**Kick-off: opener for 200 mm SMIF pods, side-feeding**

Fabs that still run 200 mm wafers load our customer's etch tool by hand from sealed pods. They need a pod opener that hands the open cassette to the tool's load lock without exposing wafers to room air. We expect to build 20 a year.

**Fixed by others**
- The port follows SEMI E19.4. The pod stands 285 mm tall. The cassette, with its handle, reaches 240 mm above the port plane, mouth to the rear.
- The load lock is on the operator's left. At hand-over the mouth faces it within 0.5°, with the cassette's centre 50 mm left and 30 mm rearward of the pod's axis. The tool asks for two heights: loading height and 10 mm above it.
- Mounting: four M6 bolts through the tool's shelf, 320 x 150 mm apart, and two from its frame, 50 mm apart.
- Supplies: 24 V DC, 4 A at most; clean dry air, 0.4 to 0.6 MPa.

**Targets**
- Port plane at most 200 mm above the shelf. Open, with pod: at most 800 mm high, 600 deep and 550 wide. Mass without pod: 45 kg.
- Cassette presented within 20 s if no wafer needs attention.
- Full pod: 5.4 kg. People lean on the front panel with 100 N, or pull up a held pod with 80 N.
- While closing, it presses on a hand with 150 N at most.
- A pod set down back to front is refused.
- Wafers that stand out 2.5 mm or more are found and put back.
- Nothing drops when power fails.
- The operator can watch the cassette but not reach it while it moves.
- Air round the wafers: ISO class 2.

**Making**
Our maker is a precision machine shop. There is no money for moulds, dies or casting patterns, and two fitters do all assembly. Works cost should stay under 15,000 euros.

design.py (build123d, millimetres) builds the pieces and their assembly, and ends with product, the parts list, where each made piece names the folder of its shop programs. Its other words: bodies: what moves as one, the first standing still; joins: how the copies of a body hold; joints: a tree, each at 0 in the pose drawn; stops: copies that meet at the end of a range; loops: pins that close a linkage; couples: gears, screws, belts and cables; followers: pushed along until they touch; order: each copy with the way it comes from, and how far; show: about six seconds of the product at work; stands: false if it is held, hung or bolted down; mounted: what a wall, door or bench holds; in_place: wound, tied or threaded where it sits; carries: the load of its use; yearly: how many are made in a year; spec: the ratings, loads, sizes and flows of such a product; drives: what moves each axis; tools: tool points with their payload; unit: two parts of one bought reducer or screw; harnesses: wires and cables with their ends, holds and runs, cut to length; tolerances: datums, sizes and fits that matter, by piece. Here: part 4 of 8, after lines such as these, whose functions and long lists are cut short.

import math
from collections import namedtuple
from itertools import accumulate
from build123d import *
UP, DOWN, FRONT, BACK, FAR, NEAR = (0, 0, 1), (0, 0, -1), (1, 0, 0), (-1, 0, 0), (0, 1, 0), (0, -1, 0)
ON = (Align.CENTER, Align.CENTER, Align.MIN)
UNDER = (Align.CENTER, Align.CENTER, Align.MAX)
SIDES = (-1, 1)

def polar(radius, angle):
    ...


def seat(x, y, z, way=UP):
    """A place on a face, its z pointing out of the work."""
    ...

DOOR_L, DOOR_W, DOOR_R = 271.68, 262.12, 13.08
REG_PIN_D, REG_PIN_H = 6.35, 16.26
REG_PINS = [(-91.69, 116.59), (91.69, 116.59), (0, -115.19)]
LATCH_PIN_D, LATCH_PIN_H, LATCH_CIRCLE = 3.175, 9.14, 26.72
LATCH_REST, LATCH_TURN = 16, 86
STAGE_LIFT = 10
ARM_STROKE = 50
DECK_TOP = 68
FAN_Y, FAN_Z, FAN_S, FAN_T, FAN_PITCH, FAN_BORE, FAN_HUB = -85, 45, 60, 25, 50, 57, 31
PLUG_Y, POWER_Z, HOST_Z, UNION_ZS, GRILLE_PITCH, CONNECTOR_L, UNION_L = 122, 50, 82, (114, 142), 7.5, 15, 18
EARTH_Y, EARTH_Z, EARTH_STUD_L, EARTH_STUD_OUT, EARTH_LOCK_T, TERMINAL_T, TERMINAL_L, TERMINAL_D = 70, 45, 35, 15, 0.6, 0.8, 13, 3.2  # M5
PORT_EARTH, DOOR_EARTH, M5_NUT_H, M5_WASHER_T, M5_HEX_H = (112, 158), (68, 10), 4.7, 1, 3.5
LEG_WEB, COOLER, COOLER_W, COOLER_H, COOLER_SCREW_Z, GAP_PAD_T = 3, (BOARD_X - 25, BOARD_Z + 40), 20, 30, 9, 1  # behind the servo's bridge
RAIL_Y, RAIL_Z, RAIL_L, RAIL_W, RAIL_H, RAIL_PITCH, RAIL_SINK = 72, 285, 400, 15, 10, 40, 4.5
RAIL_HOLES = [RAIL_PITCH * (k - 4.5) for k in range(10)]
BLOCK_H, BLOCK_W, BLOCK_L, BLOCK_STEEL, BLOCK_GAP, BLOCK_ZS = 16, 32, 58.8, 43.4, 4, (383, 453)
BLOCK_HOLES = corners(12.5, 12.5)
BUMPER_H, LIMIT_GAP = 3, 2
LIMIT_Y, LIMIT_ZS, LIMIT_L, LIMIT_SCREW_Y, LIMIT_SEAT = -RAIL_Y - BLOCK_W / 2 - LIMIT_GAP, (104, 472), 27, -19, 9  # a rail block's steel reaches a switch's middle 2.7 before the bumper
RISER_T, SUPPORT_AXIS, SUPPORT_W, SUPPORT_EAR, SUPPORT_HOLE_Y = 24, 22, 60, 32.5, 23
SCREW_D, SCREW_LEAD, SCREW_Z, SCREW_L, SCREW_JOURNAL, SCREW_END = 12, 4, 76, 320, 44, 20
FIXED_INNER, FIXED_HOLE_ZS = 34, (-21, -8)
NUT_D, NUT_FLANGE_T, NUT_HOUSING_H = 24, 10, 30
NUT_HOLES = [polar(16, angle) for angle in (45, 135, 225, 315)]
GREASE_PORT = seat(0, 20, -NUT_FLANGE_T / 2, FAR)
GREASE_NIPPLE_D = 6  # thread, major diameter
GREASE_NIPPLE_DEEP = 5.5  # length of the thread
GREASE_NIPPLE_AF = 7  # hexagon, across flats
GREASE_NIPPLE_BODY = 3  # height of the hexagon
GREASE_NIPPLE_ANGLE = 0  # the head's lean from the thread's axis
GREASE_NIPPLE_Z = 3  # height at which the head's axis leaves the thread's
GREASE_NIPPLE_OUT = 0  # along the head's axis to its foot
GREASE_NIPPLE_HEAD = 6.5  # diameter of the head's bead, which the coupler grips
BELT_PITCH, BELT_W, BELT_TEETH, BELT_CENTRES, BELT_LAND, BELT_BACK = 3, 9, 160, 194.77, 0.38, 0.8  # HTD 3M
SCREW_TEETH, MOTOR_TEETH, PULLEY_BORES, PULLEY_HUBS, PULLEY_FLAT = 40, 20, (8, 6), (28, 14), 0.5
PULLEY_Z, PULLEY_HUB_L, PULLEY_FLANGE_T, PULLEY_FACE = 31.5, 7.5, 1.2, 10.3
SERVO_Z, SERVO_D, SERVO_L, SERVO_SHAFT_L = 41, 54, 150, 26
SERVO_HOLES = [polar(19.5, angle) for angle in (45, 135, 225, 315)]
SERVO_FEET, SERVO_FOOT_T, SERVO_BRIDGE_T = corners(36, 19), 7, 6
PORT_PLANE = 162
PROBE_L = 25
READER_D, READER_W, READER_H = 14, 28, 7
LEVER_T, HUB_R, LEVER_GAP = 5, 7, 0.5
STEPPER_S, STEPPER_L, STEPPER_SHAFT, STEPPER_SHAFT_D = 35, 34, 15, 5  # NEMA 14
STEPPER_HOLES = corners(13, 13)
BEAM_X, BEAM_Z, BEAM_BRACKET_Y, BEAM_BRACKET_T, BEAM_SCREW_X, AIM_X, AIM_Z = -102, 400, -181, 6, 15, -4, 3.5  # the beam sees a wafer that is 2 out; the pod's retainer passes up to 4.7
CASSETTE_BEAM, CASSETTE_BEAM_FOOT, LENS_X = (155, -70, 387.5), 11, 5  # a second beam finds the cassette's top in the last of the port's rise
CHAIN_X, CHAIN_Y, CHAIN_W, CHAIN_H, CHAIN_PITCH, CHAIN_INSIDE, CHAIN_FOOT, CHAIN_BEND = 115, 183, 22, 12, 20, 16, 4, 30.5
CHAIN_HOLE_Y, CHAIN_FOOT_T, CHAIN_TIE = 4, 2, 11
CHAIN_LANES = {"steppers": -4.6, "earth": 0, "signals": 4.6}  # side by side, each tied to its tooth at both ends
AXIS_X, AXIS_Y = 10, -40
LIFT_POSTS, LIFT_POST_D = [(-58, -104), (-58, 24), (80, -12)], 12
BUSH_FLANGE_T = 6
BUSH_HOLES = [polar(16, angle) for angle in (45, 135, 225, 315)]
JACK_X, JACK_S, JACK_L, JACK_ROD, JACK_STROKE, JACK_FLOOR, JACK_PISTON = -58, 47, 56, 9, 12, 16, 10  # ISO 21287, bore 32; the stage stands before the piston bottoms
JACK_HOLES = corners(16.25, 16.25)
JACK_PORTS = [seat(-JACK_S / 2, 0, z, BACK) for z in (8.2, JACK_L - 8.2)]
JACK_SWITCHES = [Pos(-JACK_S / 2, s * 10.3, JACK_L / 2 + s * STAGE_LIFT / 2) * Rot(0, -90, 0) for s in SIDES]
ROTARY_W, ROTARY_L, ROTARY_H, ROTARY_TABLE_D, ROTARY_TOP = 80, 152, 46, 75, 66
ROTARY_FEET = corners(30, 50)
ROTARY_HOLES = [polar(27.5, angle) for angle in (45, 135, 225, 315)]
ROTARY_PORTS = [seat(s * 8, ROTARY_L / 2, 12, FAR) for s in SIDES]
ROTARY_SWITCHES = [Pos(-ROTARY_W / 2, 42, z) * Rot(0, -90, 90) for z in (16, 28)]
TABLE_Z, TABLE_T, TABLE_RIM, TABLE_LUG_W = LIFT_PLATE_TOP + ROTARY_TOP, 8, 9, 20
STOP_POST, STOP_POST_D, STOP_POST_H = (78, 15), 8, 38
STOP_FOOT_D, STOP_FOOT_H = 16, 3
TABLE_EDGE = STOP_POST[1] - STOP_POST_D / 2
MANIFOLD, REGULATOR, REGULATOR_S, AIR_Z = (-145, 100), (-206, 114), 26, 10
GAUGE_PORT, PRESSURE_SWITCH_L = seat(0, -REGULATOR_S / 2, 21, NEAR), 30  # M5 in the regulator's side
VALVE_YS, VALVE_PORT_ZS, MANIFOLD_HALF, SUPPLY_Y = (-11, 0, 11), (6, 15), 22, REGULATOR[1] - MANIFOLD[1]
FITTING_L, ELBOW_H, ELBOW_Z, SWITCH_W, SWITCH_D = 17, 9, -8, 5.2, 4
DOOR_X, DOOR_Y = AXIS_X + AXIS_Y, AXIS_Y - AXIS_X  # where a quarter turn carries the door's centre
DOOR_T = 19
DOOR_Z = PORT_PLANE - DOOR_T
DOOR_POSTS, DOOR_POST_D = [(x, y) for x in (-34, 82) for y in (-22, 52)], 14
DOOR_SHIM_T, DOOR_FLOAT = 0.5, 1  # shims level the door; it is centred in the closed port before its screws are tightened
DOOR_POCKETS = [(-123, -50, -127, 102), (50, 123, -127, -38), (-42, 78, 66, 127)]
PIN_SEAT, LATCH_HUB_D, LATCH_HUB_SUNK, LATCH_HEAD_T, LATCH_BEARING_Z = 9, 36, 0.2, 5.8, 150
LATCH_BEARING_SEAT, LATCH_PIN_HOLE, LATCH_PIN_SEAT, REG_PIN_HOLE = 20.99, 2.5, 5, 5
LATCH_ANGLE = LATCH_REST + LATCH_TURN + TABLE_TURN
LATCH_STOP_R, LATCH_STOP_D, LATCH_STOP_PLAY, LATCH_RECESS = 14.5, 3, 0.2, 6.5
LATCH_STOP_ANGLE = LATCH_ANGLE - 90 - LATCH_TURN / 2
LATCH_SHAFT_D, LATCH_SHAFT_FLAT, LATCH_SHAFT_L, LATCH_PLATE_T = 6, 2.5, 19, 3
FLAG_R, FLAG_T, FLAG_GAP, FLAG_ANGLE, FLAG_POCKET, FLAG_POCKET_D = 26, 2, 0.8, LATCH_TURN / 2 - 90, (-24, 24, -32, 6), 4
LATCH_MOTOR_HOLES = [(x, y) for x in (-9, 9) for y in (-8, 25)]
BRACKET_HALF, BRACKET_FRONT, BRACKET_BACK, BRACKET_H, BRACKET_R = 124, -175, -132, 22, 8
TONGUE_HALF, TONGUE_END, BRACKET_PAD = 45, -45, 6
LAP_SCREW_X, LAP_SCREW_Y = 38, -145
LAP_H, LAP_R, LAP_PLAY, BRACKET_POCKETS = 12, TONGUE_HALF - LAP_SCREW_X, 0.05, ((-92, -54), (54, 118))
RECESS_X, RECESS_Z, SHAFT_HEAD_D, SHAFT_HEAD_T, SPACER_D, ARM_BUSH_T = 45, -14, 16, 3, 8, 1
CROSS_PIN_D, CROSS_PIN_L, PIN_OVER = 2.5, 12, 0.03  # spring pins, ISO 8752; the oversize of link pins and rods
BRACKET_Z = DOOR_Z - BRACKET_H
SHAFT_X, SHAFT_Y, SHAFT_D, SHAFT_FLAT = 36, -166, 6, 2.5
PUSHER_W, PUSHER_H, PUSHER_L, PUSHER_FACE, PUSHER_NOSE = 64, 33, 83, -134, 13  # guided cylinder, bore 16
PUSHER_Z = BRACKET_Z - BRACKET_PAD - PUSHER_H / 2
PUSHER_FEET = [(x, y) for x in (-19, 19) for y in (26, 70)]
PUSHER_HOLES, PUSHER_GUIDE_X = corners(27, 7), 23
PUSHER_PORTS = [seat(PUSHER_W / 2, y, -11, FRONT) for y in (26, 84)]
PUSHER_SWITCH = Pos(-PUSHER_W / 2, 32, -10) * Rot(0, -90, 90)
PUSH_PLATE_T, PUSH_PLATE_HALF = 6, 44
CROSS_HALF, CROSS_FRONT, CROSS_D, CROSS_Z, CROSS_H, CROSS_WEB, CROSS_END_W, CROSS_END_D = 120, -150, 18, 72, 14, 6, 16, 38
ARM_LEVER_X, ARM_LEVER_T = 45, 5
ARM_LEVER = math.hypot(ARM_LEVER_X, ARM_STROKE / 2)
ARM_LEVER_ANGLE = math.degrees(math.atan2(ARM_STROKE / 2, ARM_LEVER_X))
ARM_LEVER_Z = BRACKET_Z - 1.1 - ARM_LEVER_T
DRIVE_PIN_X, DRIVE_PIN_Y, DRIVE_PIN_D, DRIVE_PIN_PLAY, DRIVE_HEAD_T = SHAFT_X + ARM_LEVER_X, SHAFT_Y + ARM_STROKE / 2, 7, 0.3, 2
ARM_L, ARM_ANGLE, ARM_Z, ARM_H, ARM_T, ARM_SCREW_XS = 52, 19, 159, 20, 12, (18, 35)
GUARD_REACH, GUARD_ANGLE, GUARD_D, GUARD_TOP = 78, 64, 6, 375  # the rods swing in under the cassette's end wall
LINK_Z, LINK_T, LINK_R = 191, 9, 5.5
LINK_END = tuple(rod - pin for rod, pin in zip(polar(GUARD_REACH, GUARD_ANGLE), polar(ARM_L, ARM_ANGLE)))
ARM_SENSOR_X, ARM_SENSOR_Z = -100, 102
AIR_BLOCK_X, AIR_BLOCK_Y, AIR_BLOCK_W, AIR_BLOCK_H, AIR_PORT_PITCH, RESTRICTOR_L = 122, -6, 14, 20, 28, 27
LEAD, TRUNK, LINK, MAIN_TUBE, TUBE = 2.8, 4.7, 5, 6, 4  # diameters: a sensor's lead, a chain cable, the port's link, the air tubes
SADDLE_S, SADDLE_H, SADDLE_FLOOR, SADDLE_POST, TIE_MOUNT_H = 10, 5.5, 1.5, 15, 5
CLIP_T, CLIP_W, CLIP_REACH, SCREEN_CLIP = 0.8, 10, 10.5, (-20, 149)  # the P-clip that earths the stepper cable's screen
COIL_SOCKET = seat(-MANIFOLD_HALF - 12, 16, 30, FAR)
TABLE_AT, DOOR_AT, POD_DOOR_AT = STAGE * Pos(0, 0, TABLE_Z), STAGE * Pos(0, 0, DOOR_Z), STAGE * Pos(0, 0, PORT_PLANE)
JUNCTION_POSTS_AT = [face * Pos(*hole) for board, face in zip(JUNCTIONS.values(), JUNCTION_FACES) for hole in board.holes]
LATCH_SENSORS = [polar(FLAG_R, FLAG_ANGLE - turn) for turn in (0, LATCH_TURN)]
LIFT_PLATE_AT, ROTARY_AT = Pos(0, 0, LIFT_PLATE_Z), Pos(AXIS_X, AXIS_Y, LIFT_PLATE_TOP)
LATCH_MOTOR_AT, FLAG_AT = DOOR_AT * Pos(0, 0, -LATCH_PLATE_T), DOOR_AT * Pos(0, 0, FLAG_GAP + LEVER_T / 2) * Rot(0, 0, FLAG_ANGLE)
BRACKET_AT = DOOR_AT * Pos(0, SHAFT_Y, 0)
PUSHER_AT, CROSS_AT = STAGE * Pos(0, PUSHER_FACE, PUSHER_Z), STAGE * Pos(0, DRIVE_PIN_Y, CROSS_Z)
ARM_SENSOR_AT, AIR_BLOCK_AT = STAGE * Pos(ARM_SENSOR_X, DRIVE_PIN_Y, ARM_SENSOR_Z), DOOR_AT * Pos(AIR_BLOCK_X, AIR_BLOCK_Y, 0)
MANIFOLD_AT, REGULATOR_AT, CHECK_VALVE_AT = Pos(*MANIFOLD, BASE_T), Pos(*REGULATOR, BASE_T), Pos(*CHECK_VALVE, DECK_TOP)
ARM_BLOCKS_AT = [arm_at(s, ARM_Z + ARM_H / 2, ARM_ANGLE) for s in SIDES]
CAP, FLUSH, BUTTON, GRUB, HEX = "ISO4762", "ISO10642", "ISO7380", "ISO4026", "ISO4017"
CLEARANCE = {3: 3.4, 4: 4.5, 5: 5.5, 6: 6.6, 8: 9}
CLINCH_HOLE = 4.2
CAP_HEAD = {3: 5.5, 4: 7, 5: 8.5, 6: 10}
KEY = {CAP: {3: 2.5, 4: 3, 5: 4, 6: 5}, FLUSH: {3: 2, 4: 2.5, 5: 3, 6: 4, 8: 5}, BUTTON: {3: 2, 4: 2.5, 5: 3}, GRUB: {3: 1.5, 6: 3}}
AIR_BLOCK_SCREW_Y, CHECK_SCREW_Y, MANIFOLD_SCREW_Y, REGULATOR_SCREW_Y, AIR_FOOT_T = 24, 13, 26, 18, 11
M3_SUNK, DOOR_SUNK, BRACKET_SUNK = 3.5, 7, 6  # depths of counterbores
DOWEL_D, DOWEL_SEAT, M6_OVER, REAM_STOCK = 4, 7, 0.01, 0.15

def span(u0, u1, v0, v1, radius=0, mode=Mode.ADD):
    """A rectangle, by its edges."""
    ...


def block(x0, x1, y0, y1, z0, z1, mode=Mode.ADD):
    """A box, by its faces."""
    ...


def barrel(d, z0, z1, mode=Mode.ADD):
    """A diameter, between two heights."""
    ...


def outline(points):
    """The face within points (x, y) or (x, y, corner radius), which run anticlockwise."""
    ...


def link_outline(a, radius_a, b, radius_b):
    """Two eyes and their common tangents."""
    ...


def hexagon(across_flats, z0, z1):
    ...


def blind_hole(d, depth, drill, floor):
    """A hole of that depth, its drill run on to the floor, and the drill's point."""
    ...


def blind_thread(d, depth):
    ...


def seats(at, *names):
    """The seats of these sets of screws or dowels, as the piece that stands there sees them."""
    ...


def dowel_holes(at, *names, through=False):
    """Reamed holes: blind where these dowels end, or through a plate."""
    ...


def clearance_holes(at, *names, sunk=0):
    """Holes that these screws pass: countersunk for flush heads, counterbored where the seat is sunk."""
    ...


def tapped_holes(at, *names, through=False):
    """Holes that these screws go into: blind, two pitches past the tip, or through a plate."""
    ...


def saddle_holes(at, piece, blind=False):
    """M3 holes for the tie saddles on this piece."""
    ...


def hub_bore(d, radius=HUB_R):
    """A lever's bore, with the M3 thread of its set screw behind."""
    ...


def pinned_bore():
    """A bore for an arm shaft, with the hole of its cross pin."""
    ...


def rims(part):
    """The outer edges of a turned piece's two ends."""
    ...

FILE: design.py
def make_table_stop_post():
    with BuildPart() as post:
        barrel(STOP_POST_D, 0, STOP_POST_H)
        barrel(STOP_FOOT_D, 0, STOP_FOOT_H)
        chamfer(rims(post), 0.5)
        tapped_holes(Pos(*STOP_POST, DECK_TOP), "Stop post screw")
    return post.part


def make_table_plate():
    lug, edge = STOP_POST[0] - DOOR_X + STOP_POST_D, TABLE_EDGE - DOOR_Y
    back, near, front = DOOR_POSTS[0][0] - TABLE_RIM, DOOR_POSTS[0][1] - TABLE_RIM, DOOR_POSTS[-1][0] + TABLE_RIM
    with BuildPart() as table:  # its lug meets the stop post at one end of the turn, its stop screw at the other
        extrude(outline([(back, near, TABLE_RIM), (front, near, TABLE_RIM), (front, edge - TABLE_LUG_W, 6), (lug, edge - TABLE_LUG_W, 3), (lug, edge, 3),
                         (back, edge, TABLE_RIM)]), TABLE_T)
        with Locations((AXIS_X - DOOR_X, AXIS_Y - DOOR_Y)):
            Hole(8)
        clearance_holes(TABLE_AT, "Table screw", "Door post screw")
        saddle_holes(TABLE_AT, "Table plate")
        tapped_holes(TABLE_AT, "Home stop screw")
        dowel_holes(TABLE_AT, "Table dowel", through=True)
    return table.part


# ---- Port door
def make_port_door():
    with BuildPart() as door:
        with BuildSketch():
            RectangleRounded(DOOR_W, DOOR_L, DOOR_R)  # SEMI E19.4
        extrude(amount=DOOR_T)
        with BuildSketch():
            for pocket in DOOR_POCKETS:
                span(*pocket, radius=8)
        extrude(amount=DOOR_T - 4, mode=Mode.SUBTRACT)
        with BuildSketch():
            span(*FLAG_POCKET, radius=8)
        extrude(amount=FLAG_POCKET_D, mode=Mode.SUBTRACT)
        Hole(9)
        barrel(LATCH_BEARING_SEAT, LATCH_BEARING_Z - DOOR_Z, DOOR_T, Mode.SUBTRACT)  # bearing 6801
        barrel(LATCH_HUB_D + 1, DOOR_T - LATCH_RECESS, DOOR_T, Mode.SUBTRACT)
        with Locations(polar(LATCH_STOP_R, LATCH_STOP_ANGLE)):
            Hole(LATCH_STOP_D / 2)
        dowel_holes(DOOR_AT, "Arm bracket dowel")
        with Locations(*REG_PINS):
            Hole(REG_PIN_HOLE / 2)
        with Locations(*[(x, y, DOOR_T) for x, y in DOOR_POSTS]):
            CounterBoreHole(2.5 + DOOR_FLOAT, 5 + DOOR_FLOAT, DOOR_SUNK)
        tapped_holes(DOOR_AT, "Latch plate screw", "Arm bracket screw", "Air block screw", "Earth screw")
        with Locations(*[DOOR_AT.inverse() * at for at in JUNCTION_POSTS_AT[4:]]):
            add(blind_thread(3, 5.5), mode=Mode.SUBTRACT)
    return door.part


def round_nosed_pin(d, height, shank, length):
    with BuildPart() as pin:  # SEMI E19.4
        with BuildSketch(Plane.XZ):
            with BuildLine():
                Polyline((0, height), (0, -length), (shank / 2 - 0.2, -length), (shank / 2, 0.5 - length), (shank / 2, 0), (d / 2, 0), (d / 2, height - d / 2))
                RadiusArc((0, height), (d / 2, height - d / 2), d / 2)
            make_face()
        revolve(axis=Axis.Z)
    return pin.part


def make_registration_pin():
    return round_nosed_pin(REG_PIN_D, REG_PIN_H, REG_PIN_HOLE + 0.03, PIN_SEAT)


def make_latch_pin():
    return round_nosed_pin(LATCH_PIN_D, LATCH_PIN_H + LATCH_HUB_SUNK, LATCH_PIN_HOLE + 0.02, LATCH_PIN_SEAT)


def latch_socket():
    """The hole for the latch motor's D shaft."""
    with BuildSketch() as socket:
        Circle(LATCH_SHAFT_D / 2 + 0.01)
        with Locations(Rot(0, 0, FLAG_ANGLE)):
            span(-LATCH_SHAFT_D, -LATCH_SHAFT_FLAT - 0.01, -LATCH_SHAFT_D, LATCH_SHAFT_D, mode=Mode.SUBTRACT)
    return socket.sketch


def make_latch_hub():
    head, slack = -LATCH_HUB_SUNK - LATCH_HEAD_T, math.degrees(LATCH_STOP_PLAY / LATCH_STOP_R)
    with BuildPart() as hub:
        barrel(LATCH_HUB_D, head, -LATCH_HUB_SUNK)
        barrel(14.5, head - 1, head)
        barrel(12.01, LATCH_BEARING_Z - 0.5 - PORT_PLANE, head)
        chamfer(rims(hub), 0.4)
        with BuildSketch():
            add(latch_socket())
            with PolarLocations(LATCH_CIRCLE / 2, 2, LATCH_ANGLE):
                Circle(LATCH_PIN_HOLE / 2)
        extrude(amount=-DOOR_T, mode=Mode.SUBTRACT)
        with BuildSketch(Plane.XY.offset(head)):  # the stop pin ends the turn in this groove
            SlotArc(Edge.make_circle(LATCH_STOP_R, start_angle=LATCH_STOP_ANGLE + slack, end_angle=LATCH_STOP_ANGLE + LATCH_TURN - slack), LATCH_STOP_D + 2 * LATCH_STOP_PLAY)
        extrude(amount=3, mode=Mode.SUBTRACT)
    return hub.part

def make_latch_flag():
    with BuildPart() as flag:  # a sensor sees it at each end of the latch's turn
        with BuildSketch(Plane.XY.offset(-LEVER_T / 2)):
            add(link_outline((0, 0), HUB_R, (FLAG_R, 0), 4))
        extrude(amount=FLAG_T)
        barrel(2 * HUB_R, FLAG_T - LEVER_T / 2, LEVER_T / 2)
        hub_bore(LATCH_SHAFT_D)
    return flag.part


def make_latch_motor_plate():
    with BuildPart() as plate:
        with BuildSketch():
            span(-26, 26, -42, 32, radius=4)
            Circle(5.5, mode=Mode.SUBTRACT)
        extrude(amount=LATCH_PLATE_T)
        with Locations(*LATCH_SENSORS):
            Hole(2.5)  # M5 x 0.5
        clearance_holes(LATCH_MOTOR_AT, "Latch motor screw", "Latch plate screw")
    return plate.part


def make_air_block():
    with BuildPart() as piece:  # two M5 elbow passages, from the slack loop to the arm cylinder's tubes
        Box(AIR_BLOCK_W, 2 * AIR_BLOCK_SCREW_Y + 10, AIR_BLOCK_H, align=UNDER)
        for s in SIDES:
            with Locations(seat(0, s * AIR_PORT_PITCH / 2, -AIR_BLOCK_H, DOWN)):
                add(blind_hole(5, 6, 4.2, 15), mode=Mode.SUBTRACT)
            with Locations(seat(-AIR_BLOCK_W / 2, s * AIR_PORT_PITCH / 2, ELBOW_Z, BACK)):
                add(blind_hole(5, 4.7, 4.2, 10), mode=Mode.SUBTRACT)
        clearance_holes(AIR_BLOCK_AT, "Air block screw")
    return piece.part


# ---- Protection arms
def make_arm_bracket():
    lap, back, pad, end = (y - SHAFT_Y for y in (LAP_SCREW_Y - LAP_R, BRACKET_BACK, PUSHER_FACE + PUSHER_NOSE, TONGUE_END))
    with BuildPart() as bracket:  # it reaches out from under the door, with the cylinder below it and the beam on its lap
        extrude(outline([(-TONGUE_HALF, lap, LAP_R), (TONGUE_HALF, lap, LAP_R), (TONGUE_HALF, end), (-TONGUE_HALF, end)]), -BRACKET_H)
        block(-TONGUE_HALF, TONGUE_HALF, lap, back, LAP_H - BRACKET_H, 0, Mode.SUBTRACT)
        block(-TONGUE_HALF, TONGUE_HALF, pad, end, -BRACKET_H - BRACKET_PAD, -BRACKET_H)
        with BuildSketch():  # lightened
            span(-11, 11, back + 8, end - 6, radius=6)
            span(7 - TONGUE_HALF, TONGUE_HALF - 7, pad + 22, end - 28, radius=6)
        extrude(amount=2 - BRACKET_H, mode=Mode.SUBTRACT)
        clearance_holes(BRACKET_AT, "Arm bracket screw")
        clearance_holes(BRACKET_AT, "Arm cylinder screw", sunk=BRACKET_SUNK)
        tapped_holes(BRACKET_AT, "Arm beam screw", through=True)
        dowel_holes(BRACKET_AT, "Arm bracket dowel", through=True)
    return bracket.part


def make_arm_beam():
    front, lap, back = (y - SHAFT_Y for y in (BRACKET_FRONT, LAP_SCREW_Y - LAP_R, BRACKET_BACK))
    with BuildPart() as beam:
        extrude(outline([(-BRACKET_HALF, front, BRACKET_R), (BRACKET_HALF, front, BRACKET_R), (BRACKET_HALF, back, 2), (-BRACKET_HALF, back, 2)]), -BRACKET_H)
        with BuildSketch(Plane.XY.offset(-BRACKET_H)):  # the rebate's sides centre it on the bracket's lap
            span(-TONGUE_HALF - LAP_PLAY, TONGUE_HALF + LAP_PLAY, lap - 0.5, 2 * back, radius=LAP_R - 1)
        extrude(amount=LAP_H, mode=Mode.SUBTRACT)
        with BuildSketch(Plane.XY.offset(-BRACKET_H)):  # lightened from below
            for pocket in BRACKET_POCKETS:
                span(*pocket, front + 5, back - 5, radius=6)
        extrude(amount=BRACKET_H - 4, mode=Mode.SUBTRACT)
        with Locations((-SHAFT_X, 0), (SHAFT_X, 0)):
            Hole(4)
        with BuildSketch(Plane.XZ.offset(-front)):
            with Locations(*[(s * RECESS_X, RECESS_Z) for s in SIDES]):
                RectangleRounded(20, 7, 2)
        extrude(amount=-2.5, mode=Mode.SUBTRACT)
        clearance_holes(BRACKET_AT, "Arm beam screw")
        clearance_holes(BRACKET_AT, "Sensor holder screw", sunk=BRACKET_SUNK)
    return beam.part


def make_shaft_spacer():
    with BuildPart() as spacer:  # the arm stands on the upper bush by this
        barrel(SPACER_D, ARM_BUSH_T, ARM_Z - DOOR_Z)
        chamfer(rims(spacer), 0.2)
        Hole(SHAFT_D / 2 + 0.05)
    return spacer.part


def make_push_plate():
    with BuildPart() as plate:
        block(-PUSH_PLATE_HALF, PUSH_PLATE_HALF, -PUSH_PLATE_T, 0, CROSS_Z - PUSHER_Z, 12.5)
        clearance_holes(PUSHER_AT, "Push plate screw")
        tapped_holes(PUSHER_AT, "Crosshead screw", through=True)
    return plate.part


def make_crosshead():
    half, wander, inner = CROSS_D / 2, ARM_LEVER - ARM_LEVER_X, CROSS_HALF - CROSS_END_W
    end = [(inner, -half, 3.5), (inner, half - CROSS_END_D, 2), (CROSS_HALF, half - CROSS_END_D, 2), (CROSS_HALF, half, 2)]
    with BuildPart() as head:
        with BuildSketch():
            add(outline(end + [(-x, y, radius) for x, y, radius in end[::-1]]))
            span(-PUSH_PLATE_HALF - 4, PUSH_PLATE_HALF + 4, PUSHER_FACE - PUSH_PLATE_T - DRIVE_PIN_Y, CROSS_D, radius=3.5, mode=Mode.SUBTRACT)
            with Locations(*[(s * (DRIVE_PIN_X + wander / 2), 0) for s in SIDES]):
                SlotCenterToCenter(8, DRIVE_PIN_D + 0.1, mode=Mode.SUBTRACT)
        extrude(amount=CROSS_H)
        for s in SIDES:
            block(s * (DRIVE_PIN_X - 11), s * (DRIVE_PIN_X + 18), -half, half, CROSS_WEB, CROSS_H, Mode.SUBTRACT)
        clearance_holes(CROSS_AT, "Crosshead screw")
    return head.part


def make_arm_lever():
    pin = polar(ARM_LEVER, ARM_LEVER_ANGLE - ARM_ANGLE)
    with BuildPart() as lever:
        extrude(link_outline((0, 0), HUB_R, pin, 6), ARM_LEVER_T / 2, both=True)
        pinned_bore()
        with Locations(pin):
            Hole(2.5)  # M5
    return lever.part


def make_drive_pin():
    with BuildPart() as pin:
        barrel(16, -DRIVE_PIN_PLAY - DRIVE_HEAD_T, -DRIVE_PIN_PLAY)
        barrel(DRIVE_PIN_D, -DRIVE_PIN_PLAY, CROSS_WEB + DRIVE_PIN_PLAY)
        barrel(5, 0, ARM_LEVER_Z + ARM_LEVER_T - CROSS_Z)  # M5 at its end
        chamfer(rims(pin), 0.5)
        block(-8, 8, -1, 1, -DRIVE_PIN_PLAY - DRIVE_HEAD_T, -DRIVE_PIN_PLAY - 0.8, Mode.SUBTRACT)  # screwdriver slot
    return pin.part


def make_drive_sleeve():
    length = ARM_LEVER_Z - CROSS_Z - CROSS_WEB - DRIVE_PIN_PLAY
    with BuildPart() as sleeve:
        barrel(8, 0, length)
        barrel(16, 0, 2)
        barrel(12, length - 2, length)
        chamfer(rims(sleeve), 0.3)
        Hole(2.55)
    return sleeve.part


def make_arm_shaft():
    lever, arm = ARM_LEVER_Z - DOOR_Z, ARM_Z - DOOR_Z
    with BuildPart() as shaft:
        barrel(SHAFT_D - 0.03, lever, arm + ARM_H)
        barrel(SHAFT_HEAD_D, lever - SHAFT_HEAD_T, lever)
        chamfer(rims(shaft), 0.3)
        with Locations(*[seat(0, 0, z, FRONT) for z in (lever + ARM_LEVER_T / 2, arm + ARM_H / 2)]):
            Hole(CROSS_PIN_D / 2)
    return shaft.part


def make_arm_block():
    half = ARM_T / 2
    with BuildPart() as piece:
        extrude(outline([(-half, -half, 5), (8, -half), (8, 0, 3.5), (42, 0, 3.5), (42, half), (-half, half, 5)]), ARM_H / 2, both=True)
        pinned_bore()
        tapped_holes(ARM_BLOCKS_AT[1], "Arm slide screw", through=True)
    return piece.part


def make_arm_slide():
    half, first, last = ARM_T / 2, *ARM_SCREW_XS
    with BuildPart() as slide:  # its slot sets the rod's reach
        extrude(outline([(10, -half), (ARM_L + half, -half, 5), (ARM_L + half, half, 5), (44, half), (44, 0, 3.5), (10, 0, 3.5)]), ARM_H / 2, both=True)
        with Locations((ARM_L, 0)):
            Hole(SHAFT_D / 2)
        for width, depth in ((6.5, 3), (CLEARANCE[3], half)):
            with BuildSketch(Plane.XZ.offset(half)):
                with Locations(((first + last) / 2, 0)):
                    SlotCenterToCenter(last - first + 4, width)
            extrude(amount=-depth, mode=Mode.SUBTRACT)
    return slide.part


def make_link_pin():
    with BuildPart() as pin:
        barrel(SHAFT_D + PIN_OVER, 0, LINK_Z + LINK_T - ARM_Z - ARM_H / 2)
        chamfer(rims(pin), 0.4)
    return pin.part


def make_arm_link():
    with BuildPart() as link:
        extrude(link_outline((0, 0), LINK_R, LINK_END, LINK_R), LINK_T / 2, both=True)
        Hole(SHAFT_D / 2)
        with Locations(LINK_END):
            Hole(GUARD_D / 2)
    return link.part


def make_protection_rod():
    with BuildPart() as rod:  # pressed into its link with its whole section
        barrel(GUARD_D + PIN_OVER, -LINK_T, GUARD_TOP - LINK_Z - LINK_T)
        chamfer(rims(rod), 0.5)
    return rod.part


def make_sensor_holder():
    with BuildPart() as holder:
        block(-4, 4, -7, 7, -8, BRACKET_Z - ARM_SENSOR_Z)
        with Locations(seat(0, 0, 0, FRONT)):
            Hole(4)  # M8 x 1
        tapped_holes(ARM_SENSOR_AT, "Sensor holder screw")
    return holder.part


# ---- Bought: fasteners
def make_screw(standard, d, length):
    lead = min(0.12 * d, 0.6)
    top = {CAP: d, BUTTON: 0.55 * d}.get(standard, 0)
    with BuildPart() as screw:
        with BuildSketch(Plane.XZ):
            with BuildLine():
                shank = [(0, top), (0, -length), (d / 2 - lead, -length), (d / 2, lead - length)]
                if standard == CAP:
                    head = CAP_HEAD[d] / 2
                    Polyline(*shank, (d / 2, 0), (head, 0), (head, 0.9 * d), (0.9 * head, d), close=True)
                elif standard == FLUSH:
                    Polyline(*shank, (d / 2, -0.62 * d), (1.12 * d, 0), close=True)
                elif standard in (GRUB, HEX):
                    Polyline(*shank, (d / 2, 0), close=True)
                else:
                    Polyline((0.42 * d, top), *shank, (d / 2, 0), (0.95 * d, 0), (0.95 * d, 0.08 * d))
                    RadiusArc((0.42 * d, top), (0.95 * d, 0.08 * d), d)
            make_face()
        revolve(axis=Axis.Z)
        if standard == HEX:
            add(hexagon(1.6 * d, 0, M5_HEX_H))
        else:
            add(hexagon(KEY[standard][d], top - 0.45 * d, top), mode=Mode.SUBTRACT)
    return screw.part


def make_nut(d, across_flats, height):
    with BuildPart() as nut:
        add(hexagon(across_flats, 0, height))
        Hole(d / 2)
    return nut.part


def make_clinch_nut():
    with BuildPart() as nut:
        barrel(6.3, 0, 1.5)
        barrel(CLINCH_HOLE, -0.9, 0)
        Hole(1.5)
    return nut.part


def make_weld_stud():
    with BuildPart() as stud:
        barrel(4.5, 0, 1)
        barrel(3, 0, 10)
    return stud.part


def make_dowel(d, length):
    with BuildPart() as pin:
        barrel(d + M6_OVER, 0, length)
        chamfer(rims(pin), 0.1 * d)
    return pin.part


def make_spring_pin():
    with BuildPart() as pin:  # ISO 8752, as fitted
        barrel(CROSS_PIN_D, -CROSS_PIN_L, 0)
        chamfer(rims(pin), 0.25)
        Hole(CROSS_PIN_D / 2 - 0.5)
        block(-0.15, 0.15, -CROSS_PIN_D, 0, -CROSS_PIN_L, 0, Mode.SUBTRACT)
    return pin.part


def make_stud(d, length):
    with BuildPart() as stud:
        barrel(d, -length, 0)
        chamfer(stud.edges().group_by(Axis.Z)[0], 0.6)
    return stud.part


def make_standoff(length):
    with BuildPart() as standoff:
        add(hexagon(5.5, 0, length))
        barrel(3, -4.5, 0)
        barrel(3, max(length - 6, 1), length, Mode.SUBTRACT)
    return standoff.part


def make_bumper():
    with BuildPart() as bumper:
        Cone(4.2, 5, BUMPER_H, align=UNDER)
    return bumper.part


def make_ring(bore, outside, z0, z1):
    with BuildPart() as ring:
        barrel(outside, z0, z1)
        barrel(bore, z0, z1, Mode.SUBTRACT)
    return ring.part


def make_ring_terminal():
    with BuildPart() as terminal:  # DIN 46234
        with BuildSketch():
            Circle(5)
            span(0, TERMINAL_L - 4, -1.2, 1.2)
            Circle(2.65, mode=Mode.SUBTRACT)
        extrude(amount=TERMINAL_T)
        with Locations(seat(TERMINAL_L, 0, TERMINAL_D / 2 + 0.1, BACK)):
            add(make_ring(TERMINAL_D - 2 * TERMINAL_T, TERMINAL_D, 0, 5))
    return terminal.part


def make_circlip():
    with BuildPart() as clip:
        with BuildSketch():
            Circle(5.2)
            span(-2.6, 2.6, 2, 7, radius=1)
            Circle(3.8, mode=Mode.SUBTRACT)
            span(-0.4, 0.4, 0, 8, mode=Mode.SUBTRACT)
            with Locations((-1.5, 5.6), (1.5, 5.6)):
                Circle(0.6, mode=Mode.SUBTRACT)
        extrude(amount=0.8)
    return clip.part


def make_arm_bush():
    with BuildPart() as bush:
        barrel(8, -7, 0)
        barrel(12, 0, ARM_BUSH_T)
        Hole(SHAFT_D / 2)
    return bush.part


# ---- Bought: elevator
def rail_section(play):
    w, waist, h = RAIL_W / 2 + play, 6.3 + play, RAIL_H
    half = [(w, -play), (w, 0.45 * h), (waist, 0.58 * h), (waist, 0.68 * h), (w, 0.8 * h), (w, h + play)]
    return Plane.YZ * outline(half + [(-y, z) for y, z in half[::-1]])


def make_profile_rail():
    with BuildPart() as rail:
        extrude(rail_section(0), RAIL_L / 2, both=True)
        with Locations(*[(x, 0, RAIL_H) for x in RAIL_HOLES]):
            CounterBoreHole(1.75, 3, RAIL_SINK)
    return rail.part


def make_rail_block():
    with BuildPart() as carriage:
        block(-BLOCK_STEEL / 2, BLOCK_STEEL / 2, -BLOCK_W / 2, BLOCK_W / 2, BLOCK_GAP, BLOCK_H)
        block(-BLOCK_L / 2, BLOCK_L / 2, 0.5 - BLOCK_W / 2, BLOCK_W / 2 - 0.5, BLOCK_GAP, BLOCK_H - 0.6)  # end caps and wipers
        extrude(rail_section(0.15), BLOCK_L, both=True, mode=Mode.SUBTRACT)
        with Locations(*BLOCK_HOLES):
            barrel(3, BLOCK_H - 4, BLOCK_H, Mode.SUBTRACT)
    return carriage.part


def pulley_flats(d, z0, z1):
    """Two flats at a right angle, for a pulley's set screws."""
    with PolarLocations(d - PULLEY_FLAT, 2, 90, 180):
        block(-d / 2, d / 2, -d / 2, d / 2, z0, z1, Mode.SUBTRACT)


def make_ball_screw():
    with BuildPart() as screw:
        barrel(SCREW_D, 0, SCREW_L)
        barrel(10, -SCREW_JOURNAL, 0)
        barrel(8, -SCREW_JOURNAL - SCREW_END, SCREW_L + 10)
        chamfer(rims(screw), 0.5)
        add(make_ring(7.6, 9, SCREW_L + 7, SCREW_L + 7.9), mode=Mode.SUBTRACT)  # DIN 471
        pulley_flats(PULLEY_BORES[0], -SCREW_JOURNAL - SCREW_END, -SCREW_JOURNAL - 1)
    return screw.part


def make_ball_nut():
    with BuildPart() as nut:
        with BuildSketch():
            Circle(20)
            Rectangle(30, 42, mode=Mode.INTERSECT)
            with Locations(*NUT_HOLES):
                Circle(CLEARANCE[4] / 2, mode=Mode.SUBTRACT)
        extrude(amount=-NUT_FLANGE_T)
        barrel(NUT_D, 0, 30)
        Hole(SCREW_D / 2)
        with Locations(GREASE_PORT):
            barrel(6, -7, 0, Mode.SUBTRACT)
            barrel(2, -15, 0, Mode.SUBTRACT)
    return nut.part


def make_grease_nipple_nipple():
    lean = math.radians(GREASE_NIPPLE_ANGLE)
    along = (math.sin(lean), 0, math.cos(lean))
    with BuildPart() as nipple:
        Cylinder(GREASE_NIPPLE_D / 2, GREASE_NIPPLE_DEEP, align=(Align.CENTER, Align.CENTER, Align.MAX))
        chamfer(nipple.edges().group_by(Axis.Z)[0], 0.6)
        with BuildSketch():
            RegularPolygon(GREASE_NIPPLE_AF / 2, 6, major_radius=False, rotation=30)  # a flat faces +x
        extrude(amount=GREASE_NIPPLE_BODY)
        with BuildSketch(Plane(origin=(0, 0, GREASE_NIPPLE_Z), x_dir=(along[2], 0, -along[0]), z_dir=(0, -1, 0))):  # half the head
            f = GREASE_NIPPLE_OUT
            Polygon((0, 0), (3, 0), (3, f), (2.45, f + 1.4), (2.45, f + 2.8), (GREASE_NIPPLE_HEAD / 2, f + 3.8), (GREASE_NIPPLE_HEAD / 2, f + 4.9), (1.6, f + 7.5), (0, f + 7.5), align=None)
        revolve(axis=Axis((0, 0, GREASE_NIPPLE_Z), along))
        with Locations(Plane(origin=(0, 0, GREASE_NIPPLE_Z), x_dir=(along[2], 0, -along[0]), z_dir=along).offset(GREASE_NIPPLE_OUT + 7.5)):
            Cylinder(1, 1, mode=Mode.SUBTRACT)
            with Locations((0, 0, -0.9)):
                Sphere(0.9)  # the ball that closes it
        with Locations((0, 0, -GREASE_NIPPLE_DEEP)):
            Cylinder(1.25, GREASE_NIPPLE_DEEP + GREASE_NIPPLE_Z, align=(Align.CENTER, Align.CENTER, Align.MIN), mode=Mode.SUBTRACT)
    return nipple.part


def support_block(z0, z1, hole_zs, bore):
    with BuildPart() as housing:
        block(-SUPPORT_AXIS, SUPPORT_EAR - SUPPORT_AXIS, -SUPPORT_W / 2, SUPPORT_W / 2, z0, z1)
        block(-SUPPORT_AXIS, 17, -17, 17, z0, z1)
        Hole(bore / 2)
        with Locations(*[seat(0, s * SUPPORT_HOLE_Y, z, FRONT) for s in SIDES for z in hole_zs]):
            Hole(CLEARANCE[6] / 2)
    return housing.part


def make_fixed_support():
    with BuildPart() as housing:  # BK10
        add(support_block(-27, -2, FIXED_HOLE_ZS, 17.1))
        block(-16, 16, -16, 16, -32, -27)
        Hole(8.55)
    return housing.part


def make_free_support():
    return support_block(-10, 10, [0], 22.06)  # BF10


def pitch_radius(teeth):
    return teeth * BELT_PITCH / (2 * math.pi)


def belt_point(along, out):
    """The point so far along the belt, clockwise from the top of the screw's pulley, and so far outside its pitch line."""
    large, small = pitch_radius(SCREW_TEETH), pitch_radius(MOTOR_TEETH)
    lean = math.asin((large - small) / BELT_CENTRES)
    run, wrap, sin, cos = BELT_CENTRES * math.cos(lean), small * (math.pi - 2 * lean), math.sin(lean), math.cos(lean)
    if along < run:
        return (large + out) * sin + along * cos, (large + out) * cos - along * sin
    if along < run + wrap:
        x, y = polar(small + out, math.degrees(math.pi / 2 - lean - (along - run) / small))
        return BELT_CENTRES + x, y
    along -= run + wrap
    if along < run:
        return BELT_CENTRES + (small + out) * sin - along * cos, -(small + out) * cos - along * sin
    return polar(large + out, math.degrees(lean - math.pi / 2 - (along - run) / large))


def make_timing_belt():
    tooth = [(-0.9, 0), (-0.4, 1.1), (0.4, 1.1), (0.9, 0)]
    with BuildPart() as belt:
        with BuildSketch():
            add(link_outline((0, 0), pitch_radius(SCREW_TEETH) + BELT_BACK, (BELT_CENTRES, 0), pitch_radius(MOTOR_TEETH) + BELT_BACK))
            Polygon(*[belt_point((k + 0.5) * BELT_PITCH + u, -BELT_LAND - depth) for k in range(BELT_TEETH) for u, depth in tooth][::-1], align=None, mode=Mode.SUBTRACT)
        extrude(amount=BELT_W)
    return belt.part


def make_pulley(teeth, bore, hub, flange, centre, meshing):
    """Hub up. Its grooves start from the belt's tooth number meshing."""
    tip, top = pitch_radius(teeth) - BELT_LAND, -PULLEY_HUB_L - PULLEY_FLANGE_T
    x, y = belt_point((meshing + 0.5) * BELT_PITCH, 0)
    with BuildPart() as pulley:
        with BuildSketch(Plane.XY.offset(top)):
            Circle(tip)
            with PolarLocations(tip - 0.28, teeth, math.degrees(math.atan2(y, x - centre))):
                Circle(1, mode=Mode.SUBTRACT)
        extrude(amount=-PULLEY_FACE)
        for z in (top, top - PULLEY_FACE - PULLEY_FLANGE_T):
            barrel(flange, z, z + PULLEY_FLANGE_T)
        barrel(hub, -PULLEY_HUB_L, 0)
        Hole(bore / 2)
        with Locations(*[seat(0, 0, -PULLEY_HUB_L / 2, way) for way in (FRONT, FAR)]):
            barrel(3, 0, hub, Mode.SUBTRACT)
    return pulley.part


def make_servo_case():
    with BuildPart() as case:
        barrel(SERVO_D, 0, 100)
        barrel(46, 100, 128)  # brake
        barrel(40, 128, SERVO_L)  # encoder
        chamfer(rims(case), 1)
        barrel(25, -2, 0)
        barrel(6.1, -2, 30, Mode.SUBTRACT)
        with Locations(*SERVO_HOLES):
            barrel(4, 0, 8, Mode.SUBTRACT)
    return case.part


def make_servo_shaft():
    with BuildPart() as shaft:
        barrel(PULLEY_BORES[1], -SERVO_SHAFT_L, 30)
        chamfer(rims(shaft), 0.4)
        pulley_flats(PULLEY_BORES[1], -SERVO_SHAFT_L, -SERVO_BRIDGE_T)
    return shaft.part


# ---- Bought: electrics
def make_stepper_case():
    with BuildPart() as case:
        for z0, z1, corner in ((0, 7, 3), (7, STEPPER_L - 8, 5), (STEPPER_L - 8, STEPPER_L, 3)):
            with BuildSketch(Plane.XY.offset(z0)) as section:
                Rectangle(STEPPER_S, STEPPER_S)
                chamfer(section.vertices(), corner)
            extrude(amount=z1 - z0)
        barrel(22, -2, 0)
        barrel(5.1, -2, 20, Mode.SUBTRACT)
        with Locations(*STEPPER_HOLES):
            barrel(3, 0, 4, Mode.SUBTRACT)
    return case.part


def make_stepper_shaft():
    with BuildPart() as shaft:
        barrel(5, -STEPPER_SHAFT, 20)
        chamfer(rims(shaft), 0.3)
        block(-3, -2, -3, 3, -STEPPER_SHAFT, -5, Mode.SUBTRACT)
    return shaft.part


def make_latch_motor_case():
    with BuildPart() as case:
        with BuildSketch():
            span(-16, 16, -14.5, 31.5, radius=3)
        extrude(amount=-25)
        with Locations(seat(0, 31.5, -12.5, FAR)):
            barrel(24.4, 0, 31)
            barrel(10, 31, 33.5)
        barrel(10, 0, 0.8)
        barrel(6.1, -23, 1, Mode.SUBTRACT)
        with Locations(*LATCH_MOTOR_HOLES):
            barrel(3, -5, 0, Mode.SUBTRACT)
    return case.part


def make_latch_motor_shaft():
    with BuildPart() as shaft:
        barrel(LATCH_SHAFT_D, -23, LATCH_SHAFT_L)
        chamfer(rims(shaft), 0.4)
        block(-4, -LATCH_SHAFT_FLAT, -3, 3, 3, LATCH_SHAFT_L, Mode.SUBTRACT)
    return shaft.part


def make_fan():
    with BuildPart() as fan:
        with BuildSketch(Plane.XY, Plane.XY.offset(FAN_T - 4)):
            RectangleRounded(FAN_S, FAN_S, 4)
        extrude(amount=4)
        with GridLocations(FAN_PITCH, FAN_PITCH, 2, 2):
            barrel(8, 0, FAN_T)  # closed corners, which the screws clamp
            Hole(2.15)
        barrel(FAN_S - 0.4, 0, FAN_T)
        Hole(FAN_BORE / 2)
        barrel(FAN_HUB, 0, FAN_T - 0.5)
        with PolarLocations(22, 3):
            Box(14.5, 3.8, 3, align=ON)  # struts
        with Locations((0, 0, 14)), PolarLocations(20.5, 7):
            Box(13, 1, 18, rotation=(35, 0, 0))  # blades
    return fan.part


def make_thermal_pad():
    with BuildPart() as pad:  # as squeezed
        block(-COOLER_W / 2, COOLER_W / 2, 0, GAP_PAD_T, -COOLER_H / 2, COOLER_H / 2)
    return pad.part


def make_connector():
    with BuildPart() as socket:  # M12, A-coded
        barrel(16, -CONNECTOR_L, 0)
        barrel(20, 0, 4)
        chamfer(rims(socket), 0.4)
        barrel(12, -5, 4, Mode.SUBTRACT)
        barrel(8.4, -5, 3.5)
    return socket.part


def make_lamp():
    with BuildPart() as lamp:
        barrel(12, 0, 1.5)
        fillet(lamp.edges().group_by(Axis.Z)[-1], 1)
        barrel(8, -20, 0)
    return lamp.part


def make_push_button():
    with BuildPart() as button:
        barrel(14, 0, 1.5)
        barrel(9, 0, 3)
        barrel(12, -20, 0)
    return button.part


def make_tag_reader():
    with BuildPart() as reader:
        with BuildSketch():
            RectangleRounded(READER_D, READER_W, 3)
        extrude(amount=READER_H)
    return reader.part


def make_beam_sensor():
    with BuildPart() as sensor:
        block(-19, 19, 0, 12, -6, 6)
        with Locations(seat(LENS_X, 12, 0, FAR)):
            barrel(8, 0, 1)
        with Locations(*[seat(s * BEAM_SCREW_X, 0, 0, FAR) for s in SIDES]):
            barrel(3, 0, 6, Mode.SUBTRACT)
    return sensor.part


def make_limit_switch():
    with BuildPart() as switch:
        block(0, 13, -LIMIT_L, 0, -6, 6)
        with Locations(seat(0, LIMIT_SCREW_Y, 0, FRONT)):
            barrel(3.2, 0, LIMIT_SEAT, Mode.SUBTRACT)
            barrel(6, LIMIT_SEAT, 13, Mode.SUBTRACT)
    return switch.part


def make_probe():
    with BuildPart() as sensor:
        barrel(5, 0, PROBE_L)  # M5 x 0.5
        chamfer(rims(sensor), 0.3)
    return sensor.part


def make_cylinder_switch():
    with BuildPart() as switch:
        Box(22, SWITCH_W, SWITCH_D, align=UNDER)
    return switch.part


def make_reflector():
    with BuildPart() as tape:
        block(-8, 4, -0.5, 0, -220, 5)
    return tape.part


def make_cassette_reflector():
    with BuildPart() as tape:
        block(0, 0.5, -10, 10, -20, 10)
    return tape.part


def make_arm_sensor():
    with BuildPart() as sensor:
        barrel(8, -4, 12)  # M8 x 1
        barrel(12, -22, -4)
        barrel(7, -30, -22)
    return sensor.part


def chain_cheeks(x, toward, outer):
    """The two side plates round the pin at x: the outer ones have its holes, the inner ones its studs."""
    y0, y1 = (CHAIN_W / 2 - 1.4, CHAIN_W / 2) if outer else (CHAIN_INSIDE / 2, CHAIN_W / 2 - 1.5)
    with BuildPart() as cheeks:
        with BuildSketch(Plane.XZ.offset(y0)):
            with Locations((x, 0)):
                Circle(CHAIN_H / 2)
            span(x, x + toward * CHAIN_PITCH / 2, -CHAIN_H / 2, CHAIN_H / 2)
        extrude(amount=y1 - y0)
        with Locations(seat(x, 0, 0, NEAR)):
            barrel(4.1 if outer else 4, y0, CHAIN_W / 2, Mode.SUBTRACT if outer else Mode.ADD)
        mirror(about=Plane.XZ)
    return cheeks.part


def make_chain_link():
    root = CHAIN_H / 2 + 0.5
    with BuildPart() as link:
        block(root, CHAIN_PITCH - root, -CHAIN_W / 2, CHAIN_W / 2, -CHAIN_H / 2, CHAIN_H / 2)
        block(0, CHAIN_PITCH, -CHAIN_INSIDE / 2, CHAIN_INSIDE / 2, 1.5 - CHAIN_H / 2, CHAIN_H / 2 - 1.5, Mode.SUBTRACT)
        add([chain_cheeks(0, 1, True), chain_cheeks(CHAIN_PITCH, -1, False)])
    return link.part


def make_chain_end(reach, outer):
    """An end bracket, from its pin; its foot lies so far above or below it."""
    side, root, heel, inside = math.copysign(1, reach), CHAIN_H / 2 + 0.5, CHAIN_H / 2 + 2.5, CHAIN_INSIDE / 2
    floor = reach - CHAIN_FOOT_T * side
    with BuildPart() as end:
        add(chain_cheeks(0, 1, outer))
        split(bisect_by=Plane.YZ.offset(heel), keep=Keep.BOTTOM)
        block(-CHAIN_FOOT, CHAIN_FOOT, 0.2 - inside, inside - 0.2, floor, reach)
        for s in SIDES:
            block(root, heel, s * inside, s * CHAIN_W / 2, -side * CHAIN_H / 2, reach)
            block(0, root, s * (inside - 1.5), s * (inside - 0.2), floor, reach)
            block(root, heel, s * (inside - 1.5), s * inside, floor, reach)
        for y in CHAIN_LANES.values():  # teeth for the cables' ties
            block(CHAIN_FOOT - 1, root, y - 1, y + 1, floor, reach)
            block(CHAIN_FOOT - 1, CHAIN_TIE + 2, y - 1, y + 1, side * TRUNK / 2, floor)
        with Locations(*[(0, s * CHAIN_HOLE_Y) for s in SIDES]):
            Hole(CLEARANCE[3] / 2)
    return end.part


def make_grommet(hole, panel):
    with BuildPart() as grommet:
        barrel(hole, 0, panel)
        barrel(hole + 3, panel, panel + 1.5)
        Cone(hole / 2 - 0.3, hole / 2 + 0.4, 2.5, align=UNDER)  # barbs
        Hole(hole / 2 - 1.2)
        with PolarLocations(hole / 2 - 0.5, 6):
            block(-2, 2, -0.75, 0.75, -2.5, panel - 0.5, Mode.SUBTRACT)
    return grommet.part


def make_screen_clip():
    radius = TRUNK / 2 + CLIP_T
    with BuildPart() as clip:
        with BuildSketch(Plane.XZ):
            span(0, CLIP_REACH + CLIP_W / 2, 0, 2 * CLIP_T)
            with Locations((0, radius)):
                Circle(radius)
                Circle(TRUNK / 2, mode=Mode.SUBTRACT)
        extrude(amount=CLIP_W / 2, both=True)
        fillet(clip.edges().filter_by(Axis.Z).group_by(Axis.X)[-1], 4)
        with Locations((CLIP_REACH, 0)):
            Hole(2.2)
    return clip.part


def make_tie_saddle():
    with BuildPart() as saddle:  # the tie passes over the screw's head
        Box(SADDLE_S, SADDLE_S, SADDLE_H, align=ON)
        fillet(saddle.edges().filter_by(Axis.Z), 1.5)
        barrel(6, SADDLE_FLOOR, SADDLE_H, Mode.SUBTRACT)
        block(-1.5, 1.5, -SADDLE_S, SADDLE_S, 3, 4.5, Mode.SUBTRACT)
        Hole(1.6)
    return saddle.part


def make_tie_mount():
    with BuildPart() as mount:
        block(-9.5, 9.5, -9.5, 9.5, 0, 2)
        block(-4, 4, -4, 4, 2, 5)
        block(-2, 2, -4, 4, 2, 3.5, Mode.SUBTRACT)
    return mount.part


# ---- Bought: air
def switch_grooves(*places):
    with Locations(*places):
        Box(2 * ROTARY_L, SWITCH_W, SWITCH_D, align=UNDER, mode=Mode.SUBTRACT)


def tube_sockets(d, *places):
    """Push-in ports that are built into a unit."""
    with Locations(*places):
        barrel(d, -10, 0, Mode.SUBTRACT)


def make_lift_cylinder_body():
    with BuildPart() as body:
        with BuildSketch():
            RectangleRounded(JACK_S, JACK_S, 4.7)
        extrude(amount=JACK_L)
        switch_grooves(*JACK_SWITCHES)
        barrel(12.2, JACK_FLOOR, JACK_L, Mode.SUBTRACT)
        barrel(32, JACK_FLOOR, JACK_FLOOR + JACK_PISTON + JACK_STROKE, Mode.SUBTRACT)
        with Locations(*JACK_HOLES):
            Hole(2.55)
            barrel(6, 0, 12, Mode.SUBTRACT)
        with Locations(*JACK_PORTS):
            barrel(9.73, -7.5, 0, Mode.SUBTRACT)  # G1/8
    return body.part


def make_lift_cylinder_rod():
    piston, top = JACK_FLOOR + JACK_STROKE - STAGE_LIFT, JACK_L + JACK_ROD
    with BuildPart() as rod:
        barrel(12, piston, top)
        barrel(31.8, piston, piston + JACK_PISTON)
        barrel(8, top - 14, top, Mode.SUBTRACT)
    return rod.part


def make_lift_bush():
    with BuildPart() as bush:
        barrel(42, 0, BUSH_FLANGE_T)
        barrel(21, 0, 30)
        Hole(LIFT_POST_D / 2 + 0.02)
        with Locations(*BUSH_HOLES):
            Hole(CLEARANCE[4] / 2)
    return bush.part


def locating_holes(name, along):
    """The rotary actuator's hole and slot for a pair of dowels."""
    hole, slotted = seats(ROTARY_AT, name)
    with Locations(hole):
        barrel(DOWEL_D + M6_OVER, -DOWEL_SEAT - 1, 0, Mode.SUBTRACT)
    extrude(Plane(slotted) * dowel_slot(along), -DOWEL_SEAT - 1, mode=Mode.SUBTRACT)


def dowel_slot(along):
    with BuildSketch() as shape:
        SlotCenterToCenter(1, DOWEL_D + M6_OVER, rotation=along)
    return shape.sketch

def make_rotary_actuator_body():
    with BuildPart() as body:
        Box(ROTARY_W, ROTARY_L, ROTARY_H, align=ON)
        chamfer(body.edges().filter_by(Axis.Z), 2)
        barrel(40.1, 10, ROTARY_H, Mode.SUBTRACT)
        with Locations(*[seat(s * 26, ROTARY_L / 2, 22, FAR) for s in SIDES]):
            barrel(14, 0, 30)  # shock absorbers, which cushion the ends of the turn
            add(hexagon(19, 0, 5))
        Hole(5)
        switch_grooves(*ROTARY_SWITCHES)
        with Locations(*ROTARY_PORTS):
            barrel(5, -5, 0, Mode.SUBTRACT)
        with Locations(*ROTARY_FEET):
            barrel(6, 0, 10, Mode.SUBTRACT)
        locating_holes("Actuator dowel", 90)
    return body.part


def make_rotary_actuator_table():
    with BuildPart() as table:
        barrel(40, 10, ROTARY_TOP)
        barrel(ROTARY_TABLE_D, ROTARY_H + 0.5, ROTARY_TOP)
        Hole(5)
        with Locations(*ROTARY_HOLES):
            barrel(6, ROTARY_TOP - 10, ROTARY_TOP, Mode.SUBTRACT)
        locating_holes("Table dowel", 0)
    return table.part


def make_arm_cylinder_body():
    with BuildPart() as body:
        block(-PUSHER_W / 2, PUSHER_W / 2, PUSHER_NOSE, PUSHER_NOSE + PUSHER_L, -PUSHER_H / 2, PUSHER_H / 2)
        with Locations(seat(0, PUSHER_NOSE, 0, FAR)):
            barrel(8.1, 0, 14, Mode.SUBTRACT)
            barrel(16, 14, 24 + ARM_STROKE, Mode.SUBTRACT)
        with Locations(*[seat(s * PUSHER_GUIDE_X, PUSHER_NOSE, 0, FAR) for s in SIDES]):
            barrel(10.1, 0, PUSHER_L, Mode.SUBTRACT)
        with Locations(*PUSHER_FEET):
            barrel(5, PUSHER_H / 2 - 10, PUSHER_H / 2, Mode.SUBTRACT)
        switch_grooves(PUSHER_SWITCH)
        with Locations(*PUSHER_PORTS):
            barrel(5, -5, 0, Mode.SUBTRACT)
    return body.part


def make_arm_cylinder_rod():
    with BuildPart() as rod:
        block(-31, 31, 0, 8, -12.5, 12.5)
        with Locations(seat(0, PUSHER_NOSE, 0, FAR)):
            barrel(8, -5, 14 + ARM_STROKE)
            barrel(15.9, 14 + ARM_STROKE, 24 + ARM_STROKE)
        with Locations(*[seat(s * PUSHER_GUIDE_X, PUSHER_NOSE, 0, FAR) for s in SIDES]):
            barrel(10, -5, PUSHER_L)
        with Locations(*[seat(x, 0, z, FAR) for x, z in PUSHER_HOLES]):
            barrel(5, 0, 7.5, Mode.SUBTRACT)
    return rod.part


def make_valve_manifold():
    half = MANIFOLD_HALF
    with BuildPart() as manifold:
        Box(2 * half, 2 * MANIFOLD_SCREW_Y + 10, AIR_FOOT_T, align=ON)
        block(-half, half, -20, 20, 0, 20)
        for y in VALVE_YS:
            block(-half, half, y - 5, y + 5, 20, 42)
        block(-half - 24, -half, -16, 16, 22, 38)  # the coils, under one plug
        with Locations(COIL_SOCKET):
            Box(7.5, 13.5, 6, align=UNDER, mode=Mode.SUBTRACT)  # Micro-Fit 2 x 4
        tube_sockets(4, *[seat(half, y, z, FRONT) for y in VALVE_YS for z in VALVE_PORT_ZS])
        tube_sockets(6, *[seat(-half, s * SUPPLY_Y, AIR_Z, BACK) for s in SIDES])
        clearance_holes(MANIFOLD_AT, "Air unit screw")
    return manifold.part


def make_regulator():
    with BuildPart() as regulator:
        Box(REGULATOR_S, 2 * REGULATOR_SCREW_Y + 10, AIR_FOOT_T, align=ON)
        Box(REGULATOR_S, REGULATOR_S, REGULATOR_S, align=ON)
        barrel(18, REGULATOR_S, 36)
        barrel(22, 36, 52)
        tube_sockets(6, seat(-REGULATOR_S / 2, 0, AIR_Z, BACK), seat(REGULATOR_S / 2, 0, AIR_Z, FRONT))
        with Locations(GAUGE_PORT):
            barrel(5, -5, 0, Mode.SUBTRACT)
        clearance_holes(REGULATOR_AT, "Air unit screw")
    return regulator.part


def make_pressure_switch():
    with BuildPart() as switch:
        barrel(5, -4, 0)
        barrel(11, 4, PRESSURE_SWITCH_L)
        add(hexagon(10, 0, 4))
        chamfer(rims(switch), 0.5)
        barrel(2, -4, 4, Mode.SUBTRACT)
    return switch.part
